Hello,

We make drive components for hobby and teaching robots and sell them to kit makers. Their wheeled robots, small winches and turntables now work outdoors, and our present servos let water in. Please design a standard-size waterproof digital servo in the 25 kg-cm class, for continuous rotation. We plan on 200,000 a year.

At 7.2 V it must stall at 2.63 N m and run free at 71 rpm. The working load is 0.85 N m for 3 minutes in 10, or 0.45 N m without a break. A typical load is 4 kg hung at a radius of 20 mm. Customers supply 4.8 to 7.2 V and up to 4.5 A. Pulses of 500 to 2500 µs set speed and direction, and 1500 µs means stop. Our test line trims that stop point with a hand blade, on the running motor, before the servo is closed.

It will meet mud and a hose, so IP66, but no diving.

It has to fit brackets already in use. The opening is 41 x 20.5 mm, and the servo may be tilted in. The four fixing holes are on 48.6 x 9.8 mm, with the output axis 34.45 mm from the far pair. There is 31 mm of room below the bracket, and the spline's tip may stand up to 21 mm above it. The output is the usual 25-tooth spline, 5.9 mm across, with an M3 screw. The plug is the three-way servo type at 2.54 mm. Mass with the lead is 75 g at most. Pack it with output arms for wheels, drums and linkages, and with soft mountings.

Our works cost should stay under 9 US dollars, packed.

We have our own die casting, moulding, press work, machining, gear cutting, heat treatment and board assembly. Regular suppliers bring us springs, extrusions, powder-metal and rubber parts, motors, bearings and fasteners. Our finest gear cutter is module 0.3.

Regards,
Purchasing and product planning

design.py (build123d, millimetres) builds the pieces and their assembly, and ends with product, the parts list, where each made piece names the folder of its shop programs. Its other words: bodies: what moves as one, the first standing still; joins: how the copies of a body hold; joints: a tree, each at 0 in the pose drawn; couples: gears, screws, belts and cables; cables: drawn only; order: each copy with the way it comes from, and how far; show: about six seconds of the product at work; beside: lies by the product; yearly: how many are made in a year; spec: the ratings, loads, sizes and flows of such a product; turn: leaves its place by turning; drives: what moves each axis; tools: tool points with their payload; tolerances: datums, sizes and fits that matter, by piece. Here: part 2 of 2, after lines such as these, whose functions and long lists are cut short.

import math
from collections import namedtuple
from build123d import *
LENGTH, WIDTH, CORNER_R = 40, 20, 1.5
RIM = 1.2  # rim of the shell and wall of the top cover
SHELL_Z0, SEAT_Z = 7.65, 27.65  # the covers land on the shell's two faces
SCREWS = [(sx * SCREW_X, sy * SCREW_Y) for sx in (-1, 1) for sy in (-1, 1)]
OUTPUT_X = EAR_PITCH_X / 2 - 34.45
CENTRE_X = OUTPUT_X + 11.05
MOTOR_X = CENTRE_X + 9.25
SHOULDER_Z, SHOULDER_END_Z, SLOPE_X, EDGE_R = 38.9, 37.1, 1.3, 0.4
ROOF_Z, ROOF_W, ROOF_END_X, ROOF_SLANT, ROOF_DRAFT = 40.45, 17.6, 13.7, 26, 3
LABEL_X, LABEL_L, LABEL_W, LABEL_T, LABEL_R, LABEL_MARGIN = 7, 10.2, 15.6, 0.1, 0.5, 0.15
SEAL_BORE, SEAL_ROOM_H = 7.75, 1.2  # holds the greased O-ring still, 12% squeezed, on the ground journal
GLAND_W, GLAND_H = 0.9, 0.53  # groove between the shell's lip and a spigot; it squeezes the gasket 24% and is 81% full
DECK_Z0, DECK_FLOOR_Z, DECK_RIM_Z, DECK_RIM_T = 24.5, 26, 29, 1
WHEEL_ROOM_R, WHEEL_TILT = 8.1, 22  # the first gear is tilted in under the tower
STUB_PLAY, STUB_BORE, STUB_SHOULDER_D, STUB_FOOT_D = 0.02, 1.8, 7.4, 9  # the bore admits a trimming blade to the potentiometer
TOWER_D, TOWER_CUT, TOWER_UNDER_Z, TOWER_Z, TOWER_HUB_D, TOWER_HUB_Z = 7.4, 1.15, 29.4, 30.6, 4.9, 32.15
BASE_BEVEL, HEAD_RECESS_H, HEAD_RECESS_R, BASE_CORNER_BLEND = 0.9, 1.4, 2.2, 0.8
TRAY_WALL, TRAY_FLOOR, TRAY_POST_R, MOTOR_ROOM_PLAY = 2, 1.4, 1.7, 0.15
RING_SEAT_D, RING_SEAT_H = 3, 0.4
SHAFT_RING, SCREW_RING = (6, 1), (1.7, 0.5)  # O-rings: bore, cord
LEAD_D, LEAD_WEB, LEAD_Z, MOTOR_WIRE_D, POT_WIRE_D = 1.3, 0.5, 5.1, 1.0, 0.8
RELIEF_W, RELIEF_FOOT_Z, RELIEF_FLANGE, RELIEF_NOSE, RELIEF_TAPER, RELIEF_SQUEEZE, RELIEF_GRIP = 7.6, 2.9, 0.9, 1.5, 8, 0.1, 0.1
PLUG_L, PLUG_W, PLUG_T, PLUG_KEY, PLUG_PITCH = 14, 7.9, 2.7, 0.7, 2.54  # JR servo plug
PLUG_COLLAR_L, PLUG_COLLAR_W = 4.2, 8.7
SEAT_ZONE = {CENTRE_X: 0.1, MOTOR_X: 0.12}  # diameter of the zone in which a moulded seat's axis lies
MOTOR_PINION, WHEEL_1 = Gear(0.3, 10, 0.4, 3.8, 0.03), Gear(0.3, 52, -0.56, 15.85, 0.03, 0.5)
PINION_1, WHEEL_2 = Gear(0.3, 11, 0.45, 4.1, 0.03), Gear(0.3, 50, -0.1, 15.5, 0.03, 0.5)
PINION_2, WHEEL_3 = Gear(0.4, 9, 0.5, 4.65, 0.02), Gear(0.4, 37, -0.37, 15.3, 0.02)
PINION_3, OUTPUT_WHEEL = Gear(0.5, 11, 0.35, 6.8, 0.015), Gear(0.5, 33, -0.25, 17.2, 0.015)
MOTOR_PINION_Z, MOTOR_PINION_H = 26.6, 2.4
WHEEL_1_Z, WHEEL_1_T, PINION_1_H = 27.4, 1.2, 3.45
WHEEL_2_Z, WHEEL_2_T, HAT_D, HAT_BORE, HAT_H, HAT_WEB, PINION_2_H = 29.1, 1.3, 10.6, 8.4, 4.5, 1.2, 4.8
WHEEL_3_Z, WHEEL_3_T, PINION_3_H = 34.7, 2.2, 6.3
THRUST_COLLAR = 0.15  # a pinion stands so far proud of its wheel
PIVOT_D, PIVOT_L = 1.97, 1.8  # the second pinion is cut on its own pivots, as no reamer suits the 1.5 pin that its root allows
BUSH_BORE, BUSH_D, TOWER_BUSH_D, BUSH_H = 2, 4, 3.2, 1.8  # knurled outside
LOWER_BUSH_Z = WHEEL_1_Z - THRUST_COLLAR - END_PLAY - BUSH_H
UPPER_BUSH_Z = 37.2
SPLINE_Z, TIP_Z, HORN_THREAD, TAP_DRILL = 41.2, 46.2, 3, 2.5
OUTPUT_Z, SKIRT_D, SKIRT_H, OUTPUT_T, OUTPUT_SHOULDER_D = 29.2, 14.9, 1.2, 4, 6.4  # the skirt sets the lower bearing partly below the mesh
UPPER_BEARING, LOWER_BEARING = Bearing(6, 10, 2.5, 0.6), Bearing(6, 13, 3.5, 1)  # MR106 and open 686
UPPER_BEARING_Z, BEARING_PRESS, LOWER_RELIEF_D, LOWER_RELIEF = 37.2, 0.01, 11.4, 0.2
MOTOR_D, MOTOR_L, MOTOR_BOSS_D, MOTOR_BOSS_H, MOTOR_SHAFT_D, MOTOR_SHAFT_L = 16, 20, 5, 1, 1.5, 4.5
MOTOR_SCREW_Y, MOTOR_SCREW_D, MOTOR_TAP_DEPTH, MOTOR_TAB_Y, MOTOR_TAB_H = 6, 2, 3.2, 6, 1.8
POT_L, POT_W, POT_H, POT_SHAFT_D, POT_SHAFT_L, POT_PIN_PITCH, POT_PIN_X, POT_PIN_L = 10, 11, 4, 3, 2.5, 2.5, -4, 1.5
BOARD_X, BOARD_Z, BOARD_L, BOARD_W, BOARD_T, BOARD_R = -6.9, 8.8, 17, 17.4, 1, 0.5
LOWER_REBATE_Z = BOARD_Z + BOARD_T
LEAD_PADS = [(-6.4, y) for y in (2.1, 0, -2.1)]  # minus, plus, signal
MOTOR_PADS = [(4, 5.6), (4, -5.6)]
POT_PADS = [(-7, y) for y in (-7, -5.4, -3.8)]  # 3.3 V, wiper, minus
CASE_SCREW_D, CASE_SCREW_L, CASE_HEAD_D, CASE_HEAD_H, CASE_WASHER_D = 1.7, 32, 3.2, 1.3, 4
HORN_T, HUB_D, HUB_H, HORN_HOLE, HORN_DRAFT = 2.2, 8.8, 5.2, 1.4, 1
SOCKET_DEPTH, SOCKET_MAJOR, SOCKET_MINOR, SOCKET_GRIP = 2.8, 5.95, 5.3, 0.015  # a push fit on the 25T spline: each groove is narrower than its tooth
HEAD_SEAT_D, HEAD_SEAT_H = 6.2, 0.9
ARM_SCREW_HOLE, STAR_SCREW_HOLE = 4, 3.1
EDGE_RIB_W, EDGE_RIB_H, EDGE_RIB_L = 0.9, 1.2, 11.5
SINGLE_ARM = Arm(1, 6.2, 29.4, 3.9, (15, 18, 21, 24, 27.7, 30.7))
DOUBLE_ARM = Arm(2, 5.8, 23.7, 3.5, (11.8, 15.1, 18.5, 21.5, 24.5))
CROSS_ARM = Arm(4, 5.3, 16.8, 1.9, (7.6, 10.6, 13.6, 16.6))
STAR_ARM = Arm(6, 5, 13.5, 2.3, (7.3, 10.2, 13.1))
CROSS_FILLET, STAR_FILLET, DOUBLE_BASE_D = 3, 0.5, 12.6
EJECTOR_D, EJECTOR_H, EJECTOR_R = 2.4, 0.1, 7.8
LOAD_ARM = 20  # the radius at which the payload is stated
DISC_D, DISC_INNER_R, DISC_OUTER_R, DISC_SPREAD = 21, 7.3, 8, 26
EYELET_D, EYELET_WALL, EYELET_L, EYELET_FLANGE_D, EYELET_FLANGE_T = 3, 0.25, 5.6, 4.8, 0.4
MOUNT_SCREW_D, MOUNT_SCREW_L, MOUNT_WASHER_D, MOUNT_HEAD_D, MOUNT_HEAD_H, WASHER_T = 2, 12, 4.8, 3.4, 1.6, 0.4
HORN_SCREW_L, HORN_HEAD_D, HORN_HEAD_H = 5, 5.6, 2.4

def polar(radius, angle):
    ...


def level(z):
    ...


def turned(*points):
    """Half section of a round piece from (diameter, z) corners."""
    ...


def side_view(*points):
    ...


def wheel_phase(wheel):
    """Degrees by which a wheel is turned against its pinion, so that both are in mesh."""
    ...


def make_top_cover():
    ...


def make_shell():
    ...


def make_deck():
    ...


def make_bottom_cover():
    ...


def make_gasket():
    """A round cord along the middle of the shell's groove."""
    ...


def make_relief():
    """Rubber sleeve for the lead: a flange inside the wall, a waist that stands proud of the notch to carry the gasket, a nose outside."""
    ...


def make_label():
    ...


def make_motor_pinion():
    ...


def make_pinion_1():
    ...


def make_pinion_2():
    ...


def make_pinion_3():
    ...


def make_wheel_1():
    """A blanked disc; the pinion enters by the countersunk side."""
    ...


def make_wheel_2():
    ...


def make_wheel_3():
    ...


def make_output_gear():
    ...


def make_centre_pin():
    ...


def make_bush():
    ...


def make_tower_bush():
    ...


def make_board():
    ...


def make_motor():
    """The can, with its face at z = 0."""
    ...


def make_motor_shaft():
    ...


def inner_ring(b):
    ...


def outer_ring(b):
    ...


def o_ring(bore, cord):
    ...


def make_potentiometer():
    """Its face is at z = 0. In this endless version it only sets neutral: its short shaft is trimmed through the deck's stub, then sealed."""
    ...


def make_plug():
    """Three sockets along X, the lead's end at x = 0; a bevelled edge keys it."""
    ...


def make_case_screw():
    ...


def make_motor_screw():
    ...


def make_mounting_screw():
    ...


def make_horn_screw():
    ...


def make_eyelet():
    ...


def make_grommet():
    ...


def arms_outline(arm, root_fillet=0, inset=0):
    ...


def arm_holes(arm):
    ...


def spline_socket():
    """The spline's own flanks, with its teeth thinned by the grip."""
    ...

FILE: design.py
def horn(outline, holes, screw_hole, ribbed=None):
    """A plate with linkage holes and a splined hub; the long arms have a rib along each edge, and the print of an ejector pin between the ribs."""
    with BuildPart() as part:
        extrude(outline, HORN_T, dir=(0, 0, 1), taper=HORN_DRAFT)
        if ribbed:
            with BuildPart(mode=Mode.PRIVATE) as ribs:
                with BuildSketch(level(HORN_T)):
                    add(arms_outline(ribbed, inset=0.1))
                    add(arms_outline(ribbed, inset=0.1 + EDGE_RIB_W), mode=Mode.SUBTRACT)
                extrude(amount=EDGE_RIB_H)
                extrude(side_view((-EDGE_RIB_L, HORN_T), (EDGE_RIB_L, HORN_T), (EDGE_RIB_L, HORN_T + 0.1), (0, HORN_T + EDGE_RIB_H), (-EDGE_RIB_L, HORN_T + 0.1)), HUB_D, both=True, mode=Mode.INTERSECT)
            add(ribs.part)
            with BuildSketch(level(HORN_T)):
                Circle(ribbed.root_r - 0.5)
            extrude(amount=EDGE_RIB_H / 2)
            with BuildSketch(level(HORN_T)):
                with PolarLocations(EJECTOR_R, ribbed.count):
                    Circle(EJECTOR_D / 2)
            extrude(amount=-EJECTOR_H, mode=Mode.SUBTRACT)
        with BuildSketch(level(HORN_T)):
            Circle(HUB_D / 2)
        extrude(amount=HUB_H - HORN_T, taper=HORN_DRAFT)
        fillet(part.edges().group_by(Axis.Z)[-1], EDGE_R)
        extrude(spline_socket(), SOCKET_DEPTH, mode=Mode.SUBTRACT)
        revolve(turned((0, 0), (HEAD_SEAT_D + 0.1, 0), (HEAD_SEAT_D, HEAD_SEAT_H), (screw_hole, HEAD_SEAT_H), (screw_hole, HUB_H - 0.5), (SOCKET_MINOR - 0.2, HUB_H - 0.5),
                       (SOCKET_MAJOR + 0.25, HUB_H), (0, HUB_H)), Axis.Z, mode=Mode.SUBTRACT)
        with BuildSketch():
            with Locations(*holes):
                Circle(HORN_HOLE / 2)
        extrude(amount=HORN_T, mode=Mode.SUBTRACT)
    return part.part


def make_single_horn():
    return horn(arms_outline(SINGLE_ARM), arm_holes(SINGLE_ARM), ARM_SCREW_HOLE, SINGLE_ARM)


def make_double_horn():
    with BuildSketch() as outline:
        add(arms_outline(DOUBLE_ARM))
        Circle(DOUBLE_BASE_D / 2)
    return horn(outline.sketch, arm_holes(DOUBLE_ARM), ARM_SCREW_HOLE, DOUBLE_ARM)


def make_cross_horn():
    return horn(arms_outline(CROSS_ARM, CROSS_FILLET), arm_holes(CROSS_ARM), STAR_SCREW_HOLE)


def make_star_horn():
    return horn(arms_outline(STAR_ARM, STAR_FILLET), arm_holes(STAR_ARM), STAR_SCREW_HOLE)


def make_disc_horn():
    with BuildSketch() as disc:
        Circle(DISC_D / 2)
    group = ((DISC_OUTER_R, -DISC_SPREAD), (DISC_INNER_R, 0), (DISC_OUTER_R, DISC_SPREAD))
    return horn(disc.sketch, [polar(r, math.radians(90 * k + a)) for k in range(4) for r, a in group], STAR_SCREW_HOLE)


LYING = Location((0, 0, WIDTH / 2), (90, 0, 0))
UP, DOWN = [0, -1, 0], [0, 1, 0]  # along the output shaft
KIT = Location((49, 5, 0), 15)


def on_axis(x, z, turn=0, flipped=False, y=0):
    return LYING * Location((x, y, z), turn) * Rotation(180 if flipped else 0, 0, 0)


def in_case(x, y, z):
    return [x, -z, WIDTH / 2 + y]


def laid(x, y, turn):
    return KIT * Location((x, y, 0), turn)


def fallen(x, y, turn, head_d, tip_d, length):
    tilt = math.atan2((head_d - tip_d) / 2, length)
    return laid(x, y, turn) * Location((0, 0, head_d / 2 * math.cos(tilt)), (0, math.degrees(tilt) - 90, 0))


SINGLE_HORN_AT, DOUBLE_HORN_AT, STAR_HORN_AT, DISC_HORN_AT, CROSS_HORN_AT = (21, 33, 158), (4, 22, 153), (-10, -1, 19), (15, -5, 30), (7.5, -32, 37)
MOUNTING_SCREWS_AT = [(-20, -44, -47), (-12, -47, -48), (-24.5, -47, -43), (-28.5, -52, -82)]
EYELETS_AT = [(-46, -58, 44), (-33.5, -59, 204), (-27, -69, 122), (-36.5, -68, 190)]
GROMMETS_AT = [(-14, -66, 0), (-17.8, -71.9, 0), (-33, -79.5, 0), (-26, -80.5, 0)]
HORN_SCREW_AT = (-7, -60, -45)
COIL_LEFT, COIL_RIGHT, COIL_FRONT, COIL_BACK, COIL_STEP, COIL_TURNS = -16, 7, 0.8, 16.5, 1.45, 3  # the 300 mm lead, coiled behind the base
LEAD_BEND, POT_LOOP_X = 3 * LEAD_D, -3.5
PLUG_AT = (-7, 9, PLUG_COLLAR_W / 2)


def lead_wire(k):
    """Wire k of the lead (1 brown, 0 red, -1 orange): from its pad through the relief, round the coil and into the plug."""
    pad_x, pad_y = LEAD_PADS[1 - k]
    y, z, wall = k * LEAD_D, (k + 1.5) * LEAD_D, -LENGTH / 2
    way = [(in_case(BOARD_X + pad_x, pad_y, BOARD_Z), DOWN), (in_case(wall + TRAY_WALL + RELIEF_FLANGE, y, LEAD_Z), [-1, 0, 0]), (in_case(wall - RELIEF_NOSE, y, LEAD_Z), [-1, 0, 0]),
           ([wall - RELIEF_NOSE - LEAD_BEND, -2, z + 5], [0, 1, -1]), ([wall - RELIEF_NOSE - LEAD_BEND, COIL_BACK / 2, z], [0, 1, 0])]
    for turn in range(COIL_TURNS):
        back, front, last = COIL_BACK - turn * COIL_STEP, COIL_FRONT + turn * COIL_STEP, turn == COIL_TURNS - 1
        inner = back - COIL_STEP
        way += [([COIL_LEFT, back, z], [1, 0, 0]), ([COIL_RIGHT, back, z], [1, 0, 0]), ([COIL_RIGHT + (back - front) / 2, (back + front) / 2, z], [0, -1, 0]),
                ([COIL_RIGHT, front, z], [-1, 0, 0]), ([COIL_LEFT, front, z], [-1, 0, 0]), ([COIL_LEFT - (inner - front) / 2, (inner + front) / 2, z + 0.3 * last], [0, 1, 0.1 * last])]
    socket_z = PLUG_AT[2] + k * PLUG_PITCH
    way += [([COIL_LEFT, inner, (z + socket_z) / 2], [1, 0, (socket_z - z) / 10]), ([PLUG_AT[0], PLUG_AT[1], socket_z], [1, 0, 0]), ([PLUG_AT[0] + 2, PLUG_AT[1], socket_z], [1, 0, 0])]
    return [["case", point, heading] for point, heading in way]


def motor_wire(side):
    """From its pad to the motor's tab, in a bight that lets the board be lifted out."""
    pad_x, pad_y = MOTOR_PADS[side < 0]
    x, tab_z = BOARD_X + pad_x, DECK_Z0 - MOTOR_L - MOTOR_TAB_H + MOTOR_WIRE_D / 2
    way = [(in_case(x, pad_y, BOARD_Z), DOWN), (in_case(x + 2.5, side * 2.5, tab_z + 0.8), [1, 0.6, -side * 0.8]), (in_case(x + 6, side * 1.5, tab_z - 0.3), [1, 0, 0]),
           (in_case(MOTOR_X - 0.2, side * MOTOR_TAB_Y, tab_z), [1, 0, side])]
    return [["case", point, heading] for point, heading in way]


def pot_wire(k):
    """From its pad to the potentiometer's pin, in a service loop that lets the board hang 20 mm out of the shell."""
    pad_x, pad_y = POT_PADS[k]
    x, pin_y, low, high = BOARD_X + pad_x, (k - 1) * POT_PIN_PITCH, LOWER_REBATE_Z + 3, DECK_Z0 - POT_H - POT_PIN_L + POT_WIRE_D / 2
    way = [(in_case(x, pad_y, LOWER_REBATE_Z), UP), (in_case(x + 3, pad_y, low), [1, 0, 0]), (in_case(POT_LOOP_X, pad_y, low), [1, 0, 0]),
           (in_case(POT_LOOP_X + (high - low) / 2, (3 * pad_y + pin_y) / 4, (low + high) / 2), [0, -1, 0.4]), (in_case(POT_LOOP_X, (pad_y + 3 * pin_y) / 4, high), [-1, 0, 0.3]),
           (in_case(OUTPUT_X + POT_PIN_X + 0.2, pin_y, high), [-1, 0, 0])]
    return [["case", point, heading] for point, heading in way]


if __name__ == "__main__":
    bush, gasket, case_screw, motor_screw, screw_ring = make_bush(), make_gasket(), make_case_screw(), make_motor_screw(), o_ring(*SCREW_RING)
    mounting_screw, eyelet, grommet = make_mounting_screw(), make_eyelet(), make_grommet()
    assembly = Compound(children=[
        LYING * make_shell(),  # Shell-1
        LYING * make_top_cover(),  # Top cover-1
        LYING * make_bottom_cover(),  # Bottom cover-1
        LYING * make_deck(),  # Deck-1
        LYING * make_relief(),  # Relief-1
        *[on_axis(0, z) * gasket for z in (SEAT_Z - GLAND_H / 2, SHELL_Z0 + GLAND_H / 2)],  # Gasket
        on_axis(LABEL_X, ROOF_Z - LABEL_T) * make_label(),  # Label-1
        on_axis(MOTOR_X, DECK_Z0) * make_motor(),  # Motor-1
        on_axis(MOTOR_X, DECK_Z0) * make_motor_shaft(),  # Motor shaft-1
        *[on_axis(MOTOR_X, DECK_FLOOR_Z, y=side * MOTOR_SCREW_Y) * motor_screw for side in (-1, 1)],  # Motor screw
        on_axis(MOTOR_X, MOTOR_PINION_Z) * make_motor_pinion(),  # Motor pinion-1
        on_axis(CENTRE_X, WHEEL_1_Z, wheel_phase(WHEEL_1)) * make_wheel_1(),  # First wheel-1
        on_axis(CENTRE_X, WHEEL_1_Z - THRUST_COLLAR + PINION_1_H, flipped=True) * make_pinion_1(),  # First pinion-1
        on_axis(MOTOR_X, WHEEL_2_Z, wheel_phase(WHEEL_2)) * make_wheel_2(),  # Second wheel-1
        on_axis(MOTOR_X, WHEEL_2_Z + HAT_H - HAT_WEB - THRUST_COLLAR + PINION_2_H + PIVOT_L, flipped=True) * make_pinion_2(),  # Second pinion-1
        on_axis(CENTRE_X, WHEEL_3_Z, wheel_phase(WHEEL_3)) * make_wheel_3(),  # Third wheel-1
        on_axis(CENTRE_X, WHEEL_3_Z + WHEEL_3_T + THRUST_COLLAR - PINION_3_H) * make_pinion_3(),  # Third pinion-1
        on_axis(OUTPUT_X, OUTPUT_Z) * make_output_gear(),  # Output gear-1
        on_axis(OUTPUT_X, UPPER_BEARING_Z) * inner_ring(UPPER_BEARING),  # Upper bearing inner ring-1
        on_axis(OUTPUT_X, UPPER_BEARING_Z) * outer_ring(UPPER_BEARING),  # Upper bearing outer ring-1
        on_axis(OUTPUT_X, OUTPUT_Z) * inner_ring(LOWER_BEARING),  # Lower bearing inner ring-1
        on_axis(OUTPUT_X, OUTPUT_Z) * outer_ring(LOWER_BEARING),  # Lower bearing outer ring-1
        on_axis(OUTPUT_X, UPPER_BEARING_Z + UPPER_BEARING.width + SEAL_ROOM_H / 2) * o_ring(*SHAFT_RING),  # Shaft seal-1
        on_axis(CENTRE_X, LOWER_BUSH_Z) * make_centre_pin(),  # Centre pin-1
        on_axis(MOTOR_X, TOWER_HUB_Z - BUSH_H) * make_tower_bush(),  # Tower bush-1
        *[on_axis(x, z) * bush for x, z in ((CENTRE_X, LOWER_BUSH_Z), (CENTRE_X, UPPER_BUSH_Z), (MOTOR_X, UPPER_BUSH_Z))],  # Bush
        on_axis(OUTPUT_X, DECK_Z0) * make_potentiometer(),  # Potentiometer-1
        on_axis(BOARD_X, BOARD_Z) * make_board(),  # Board-1
        *[on_axis(x, HEAD_RECESS_H, flipped=True, y=y) * case_screw for x, y in SCREWS],  # Case screw
        *[on_axis(x, HEAD_RECESS_H + RING_SEAT_H / 2, y=y) * screw_ring for x, y in SCREWS],  # Screw seal
        Location(PLUG_AT) * make_plug(),  # Plug-1
        laid(*SINGLE_HORN_AT) * make_single_horn(),  # Single horn-1
        laid(*DOUBLE_HORN_AT) * make_double_horn(),  # Double horn-1
        laid(*STAR_HORN_AT) * make_star_horn(),  # Star horn-1
        laid(*DISC_HORN_AT) * make_disc_horn(),  # Disc horn-1
        laid(*CROSS_HORN_AT) * make_cross_horn(),  # Cross horn-1
        *[fallen(*at, MOUNT_WASHER_D, MOUNT_SCREW_D, MOUNT_SCREW_L - 2.2) * mounting_screw for at in MOUNTING_SCREWS_AT],  # Mounting screw
        *[fallen(*at, EYELET_FLANGE_D, EYELET_D, EYELET_L) * eyelet for at in EYELETS_AT],  # Eyelet
        *[laid(*at) * grommet for at in GROMMETS_AT],  # Grommet
        fallen(*HORN_SCREW_AT, HORN_HEAD_D, HORN_THREAD, HORN_SCREW_L - 0.36) * make_horn_screw(),  # Horn screw-1
    ])


def copies(name, count):
    return [f"{name}-{k + 1}" for k in range(count)]


def made(folder, material, finish):
    return {"folder": folder, "material": material, "finish": finish}


def bought(name, material, finish, grams, **more):
    return {"bought": name, "material": material, "finish": finish, "grams": grams, **more}


def thread(male, d, pitch, z0, z1, y=0):
    return {"male": male, "d": d, "pitch": pitch, "from": [0, y, z0], "to": [0, y, z1]}


def shaft(name, body, x):
    return {"name": name, "type": "hinge", "on": "case", "moves": body, "at": in_case(x, 0, OUTPUT_Z), "axis": UP}


def mesh(follows, drive, pinion, wheel, between):
    return {"follows": follows, "drive": drive, "ratio": -wheel.teeth / pinion.teeth, "between": between}


def placed(x, z):
    return {"at": [x, 0, z], "position": SEAT_ZONE[x]}


def put(*names, way=UP, travel=20):
    return {"put": list(names), "from": way, "travel": travel}


NYLON, BLACK = "PA6-GF30", "#26272a plastic"
GEAR_STEEL, SHEET_STEEL, PIN_STEEL = "stainless steel 420", "stainless steel 430", "bearing steel 100Cr6"
MOTOR = "brushed DC motor 16 x 20 mm, 7.2 V, 22500 rpm, 12.2 mNm and 4.4 A at stall, knurled shaft"
HORNS = [f"{kind} horn-1" for kind in ("Single", "Double", "Star", "Disc", "Cross")]
FITTINGS = [*copies("Mounting screw", 4), *copies("Eyelet", 4), *copies("Grommet", 4), "Horn screw-1"]

product = {
    "name": "Waterproof digital servo, 25 kg-cm, continuous rotation",
    "yearly": 200000,
    "pieces": {
        "Shell": made("shell", "aluminium 6063-T6", "#d2302a anodised aluminium"),
        "Top cover": made("top_cover", NYLON, BLACK),
        "Bottom cover": made("bottom_cover", NYLON, BLACK),
        "Deck": made("deck", NYLON, BLACK),
        "Relief": made("relief", "rubber NBR", "black rubber"),
        "Gasket": made("gasket", "silicone", "black rubber"),
        "Label": made("label", "PET", "#e0382c plastic"),
        "Motor pinion": made("motor_pinion", "brass C360", "brass"),
        "First wheel": made("first_wheel", SHEET_STEEL, "stainless steel"),
        "First pinion": made("first_pinion", GEAR_STEEL, "stainless steel"),
        "Second wheel": made("second_wheel", GEAR_STEEL, "stainless steel"),
        "Second pinion": made("second_pinion", GEAR_STEEL, "stainless steel"),
        "Third wheel": made("third_wheel", GEAR_STEEL, "stainless steel"),
        "Third pinion": made("third_pinion", GEAR_STEEL, "stainless steel"),
        "Output gear": made("output_gear", GEAR_STEEL, "stainless steel"),
        "Centre pin": made("centre_pin", PIN_STEEL, "steel"),
        "Bush": made("bush", "brass C360", "brass"),
        "Tower bush": made("tower_bush", "brass C360", "brass"),
        "Board": made("board", "FR4", "green plastic"),
        "Single horn": made("single_horn", NYLON, BLACK),
        "Double horn": made("double_horn", NYLON, BLACK),
        "Star horn": made("star_horn", NYLON, BLACK),
        "Disc horn": made("disc_horn", NYLON, BLACK),
        "Cross horn": made("cross_horn", NYLON, BLACK),
        "Motor": bought(MOTOR, "steel", "zinc steel", 18, threads=[thread(False, MOTOR_SCREW_D, 0.4, 0, -MOTOR_TAP_DEPTH, side * MOTOR_SCREW_Y) for side in (-1, 1)]),
        "Motor shaft": bought(MOTOR, "steel", "steel", 0.35),
        "Motor screw": {"bought": "ISO7045 M2x4"},
        "Upper bearing inner ring": bought("ball bearing MR106 6x10x2.5, stainless", "stainless steel", "steel", 0.2),
        "Upper bearing outer ring": bought("ball bearing MR106 6x10x2.5, stainless", "stainless steel", "steel", 0.4),
        "Lower bearing inner ring": bought("ball bearing 686 open 6x13x3.5", "steel", "steel", 0.6),
        "Lower bearing outer ring": bought("ball bearing 686 open 6x13x3.5", "steel", "steel", 1.3),
        "Shaft seal": {"bought": "ORING 6x1", "material": "rubber NBR"},
        "Screw seal": {"bought": "ORING 1.7x0.5", "material": "rubber NBR"},
        "Case screw": bought("thread-forming washer head screw 1.7 x 32, stainless", "stainless steel", "stainless steel", 0.65, threads=[thread(True, CASE_SCREW_D, -0.6, 7 - CASE_SCREW_L, -CASE_SCREW_L)]),
        "Potentiometer": bought("servo potentiometer 5 kOhm linear", "plastic", "black plastic", 1.2),
        "Plug": bought("JR servo plug, 3 contacts at 2.54, 4 A", "plastic", "black plastic", 0.5),
        "Mounting screw": bought("washer head tapping screw 2 x 12, nickel plated", "steel", "nickel", 0.35),
        "Horn screw": {"bought": "ISO7045 M3x5", "finish": "blackened steel"},
        "Grommet": bought("rubber grommet for a 4.5 hole in a 3 mm panel", "rubber NBR", "black rubber", 0.12),
        "Eyelet": bought("flanged eyelet 3 x 6, brass", "brass", "brass", 0.14),
    },
    "bodies": {
        "case": [],
        "output": ["Output gear-1", "Upper bearing inner ring-1", "Lower bearing outer ring-1"],
        "third gear": ["Third wheel-1", "Third pinion-1"],
        "second gear": ["Second wheel-1", "Second pinion-1"],
        "first gear": ["First wheel-1", "First pinion-1"],
        "rotor": ["Motor shaft-1", "Motor pinion-1"],
    },
    "joins": [
        ["Motor pinion-1", "Motor shaft-1", "press"],
        *[[f"{stage} pinion-1", f"{stage} wheel-1", "press"] for stage in ("First", "Second", "Third")],  # each slips at over twice its stall torque
        # The outer rings are light presses for location; the shoulders of deck and top cover shut the bearings in.
        ["Upper bearing outer ring-1", "Top cover-1", "press"],
        ["Lower bearing outer ring-1", "Output gear-1", "press"],
        # The bushes hold by their knurl.
        ["Bush-1", "Deck-1", "press"],
        ["Tower bush-1", "Deck-1", "press"],
        ["Bush-2", "Top cover-1", "press"],
        ["Bush-3", "Top cover-1", "press"],
        *[[screw, "Motor-1", "glue"] for screw in copies("Motor screw", 2)],  # removable thread lock
        ["Potentiometer-1", "Deck-1", "glue"],
        ["Label-1", "Top cover-1", "glue"],
    ],
    "joints": [
        shaft("output", "output", OUTPUT_X),
        shaft("third gear", "third gear", CENTRE_X),
        shaft("second gear", "second gear", MOTOR_X),
        shaft("first gear", "first gear", CENTRE_X),
        shaft("motor", "rotor", MOTOR_X),
    ],
    "couples": [
        mesh("third gear", "output", PINION_3, OUTPUT_WHEEL, ["Third pinion-1", "Output gear-1"]),
        mesh("second gear", "third gear", PINION_2, WHEEL_3, ["Second pinion-1", "Third wheel-1"]),
        mesh("first gear", "second gear", PINION_1, WHEEL_2, ["First pinion-1", "Second wheel-1"]),
        mesh("motor", "first gear", MOTOR_PINION, WHEEL_1, ["Motor pinion-1", "First wheel-1"]),
    ],

    # 2.89 mNm/A x (4.1 - 0.2) A x 291.5 x 0.8 = 2.63 N m at the stall limit; 22,500 rpm, less 8% for drag, / 291.5 = 71 rpm.
    "drives": [{"joint": "output", "by": ["Motor-1", "Motor shaft-1"], "rated": 0.85, "peak": 2.63, "speed": 428, "brake": False}],
    "tools": [{"on": "Output gear-1", "at": in_case(OUTPUT_X + LOAD_ARM, 0, TIP_Z), "payload_kg": 4}],
    # Rail V+: 4.8 to 7.2 V from the receiver's battery, up to 4.1 A just short of stall, by the plug and the red and brown wires (22 AWG) to J1.
    # Rail 3.3 V: regulator U2 on the board, 10 mA, for controller U1 and the potentiometer.
    # Motor: H-bridge Q1 to Q4 (30 V, 10 A), by two wires (24 AWG) from J2. One line switches each leg, so no state shorts the supply.
    # Motor current: a 10 milliohm shunt to an analogue input of U1. U1 holds it to 4.1 A and ramps every reversal. It limits the drive further after 3 s of stall or a longer overload, and cuts it at 70 C on its own sensor.
    # Potentiometer, which only sets neutral in this endless version: an analogue input of U1, by three wires from J3.
    # Command: 500 to 2500 us pulses on the orange wire to U1. At 1500 us, or with no pulses, both low sides short the motor and brake it;
    # as on any endless servo, a hanging rated load then sinks at about 10 rpm. There is no holding brake, fuse, fan or stop button.
    "cables": [
        *[{"d": LEAD_D, "finish": colour, "through": lead_wire(k)} for k, colour in ((1, "#5a3018 plastic"), (0, "#d81e1e plastic"), (-1, "#f28c1a plastic"))],
        *[{"d": MOTOR_WIRE_D, "finish": colour, "through": motor_wire(side)} for side, colour in ((1, "#d81e1e plastic"), (-1, "black plastic"))],
        *[{"d": POT_WIRE_D, "finish": "#e8501e plastic", "through": pot_wire(k)} for k in range(3)],
    ],
    "order": [
        put("Shell-1"),
        {"group": "first gear", "steps": [put("First wheel-1"), put("First pinion-1")]},
        {"group": "second gear", "steps": [put("Second wheel-1"), put("Second pinion-1")]},
        {"group": "third gear", "steps": [put("Third wheel-1"), put("Third pinion-1", way=DOWN)]},
        {"group": "output", "steps": [put("Output gear-1"), put("Lower bearing inner ring-1", "Lower bearing outer ring-1", way=DOWN)]},
        {"group": "motor", "steps": [put("Motor-1", "Motor shaft-1"), put("Motor pinion-1")]},
        {"group": "deck", "steps": [
            put("Deck-1"),
            put("Bush-1", "Tower bush-1"),
            {"put": ["@first gear"], "turn": {"at": in_case(CENTRE_X + WHEEL_1.tip / 2, 0, WHEEL_1_Z + WHEEL_1_T), "axis": [0, 0, 1], "angle": WHEEL_TILT}, "path": [[-2, -0.8, 0], [0, -15, 0]]},
            put("Centre pin-1"),
            put("@motor", way=DOWN),
            put(*copies("Motor screw", 2)),
            put("Potentiometer-1", way=DOWN),  # its three wires are already on it
        ]},
        put("@deck", travel=35),
        put("Board-1", way=DOWN),  # wired beside the shell, the relief already on the lead; neutral is then trimmed with the motor running
        put("Gasket-2", way=DOWN),
        {"group": "bottom cover", "steps": [put("Bottom cover-1"), put("Relief-1"), put(*copies("Screw seal", 4), way=DOWN)]},
        put("@bottom cover", way=DOWN),
        put("@second gear"),
        put("@output"),
        put("@third gear"),
        put("Gasket-1", travel=25),
        {"group": "top cover", "steps": [
            put("Top cover-1"),
            put("Bush-2", "Bush-3", "Shaft seal-1", way=DOWN),
            put("Upper bearing inner ring-1", "Upper bearing outer ring-1", way=DOWN),
            put("Label-1"),
        ]},
        put("@top cover", travel=25),
        put(*copies("Case screw", 4), way=DOWN, travel=40),
        put("Plug-1", way=[0, 0, 1]),  # crimped onto the lead
        put(*HORNS, *FITTINGS, way=[0, 0, 1]),
    ],
    "show": [
        {"move": {"output": 90}, "seconds": 1.2},
        {"move": {"output": 720}, "seconds": 1.8, "steady": True},
        {"move": {"output": -360}, "seconds": 2.6, "steady": True},
        {"move": {"output": 0}, "seconds": 1.4},
    ],
    "beside": [*HORNS, *FITTINGS],
    # The seats on the centre and motor axes are placed from the output's bearing seat.
    "tolerances": {
        "Top cover": {"datums": [[0, WIDTH / 2 - RIM / 2, SEAT_Z], [OUTPUT_X, 0, UPPER_BEARING_Z + 1], [MOTOR_X, 0, UPPER_BUSH_Z + 1]],
                      "features": [placed(CENTRE_X, UPPER_BUSH_Z + 1), placed(MOTOR_X, UPPER_BUSH_Z + 1)]},
        "Deck": {"datums": [[CENTRE_X, WIDTH / 4, DECK_Z0], [OUTPUT_X, (LOWER_BEARING.bore - STUB_PLAY) / 2, OUTPUT_Z + 1], [MOTOR_X, 0, DECK_Z0 + 1]],
                 "features": [placed(CENTRE_X, LOWER_BUSH_Z + 1), placed(MOTOR_X, DECK_Z0 + 1), placed(MOTOR_X, TOWER_HUB_Z - 1)]},
    },
    "spec": {
        "grams": 65,  # the servo with its lead; horns and fittings bring it to about 75
        "volts": 7.2,
        "ip": 66,
        "loads": [{"joint": "output", "newton_metres": 2.63}],
        "mates": [["Output gear-1", "M3"]],
    },
}
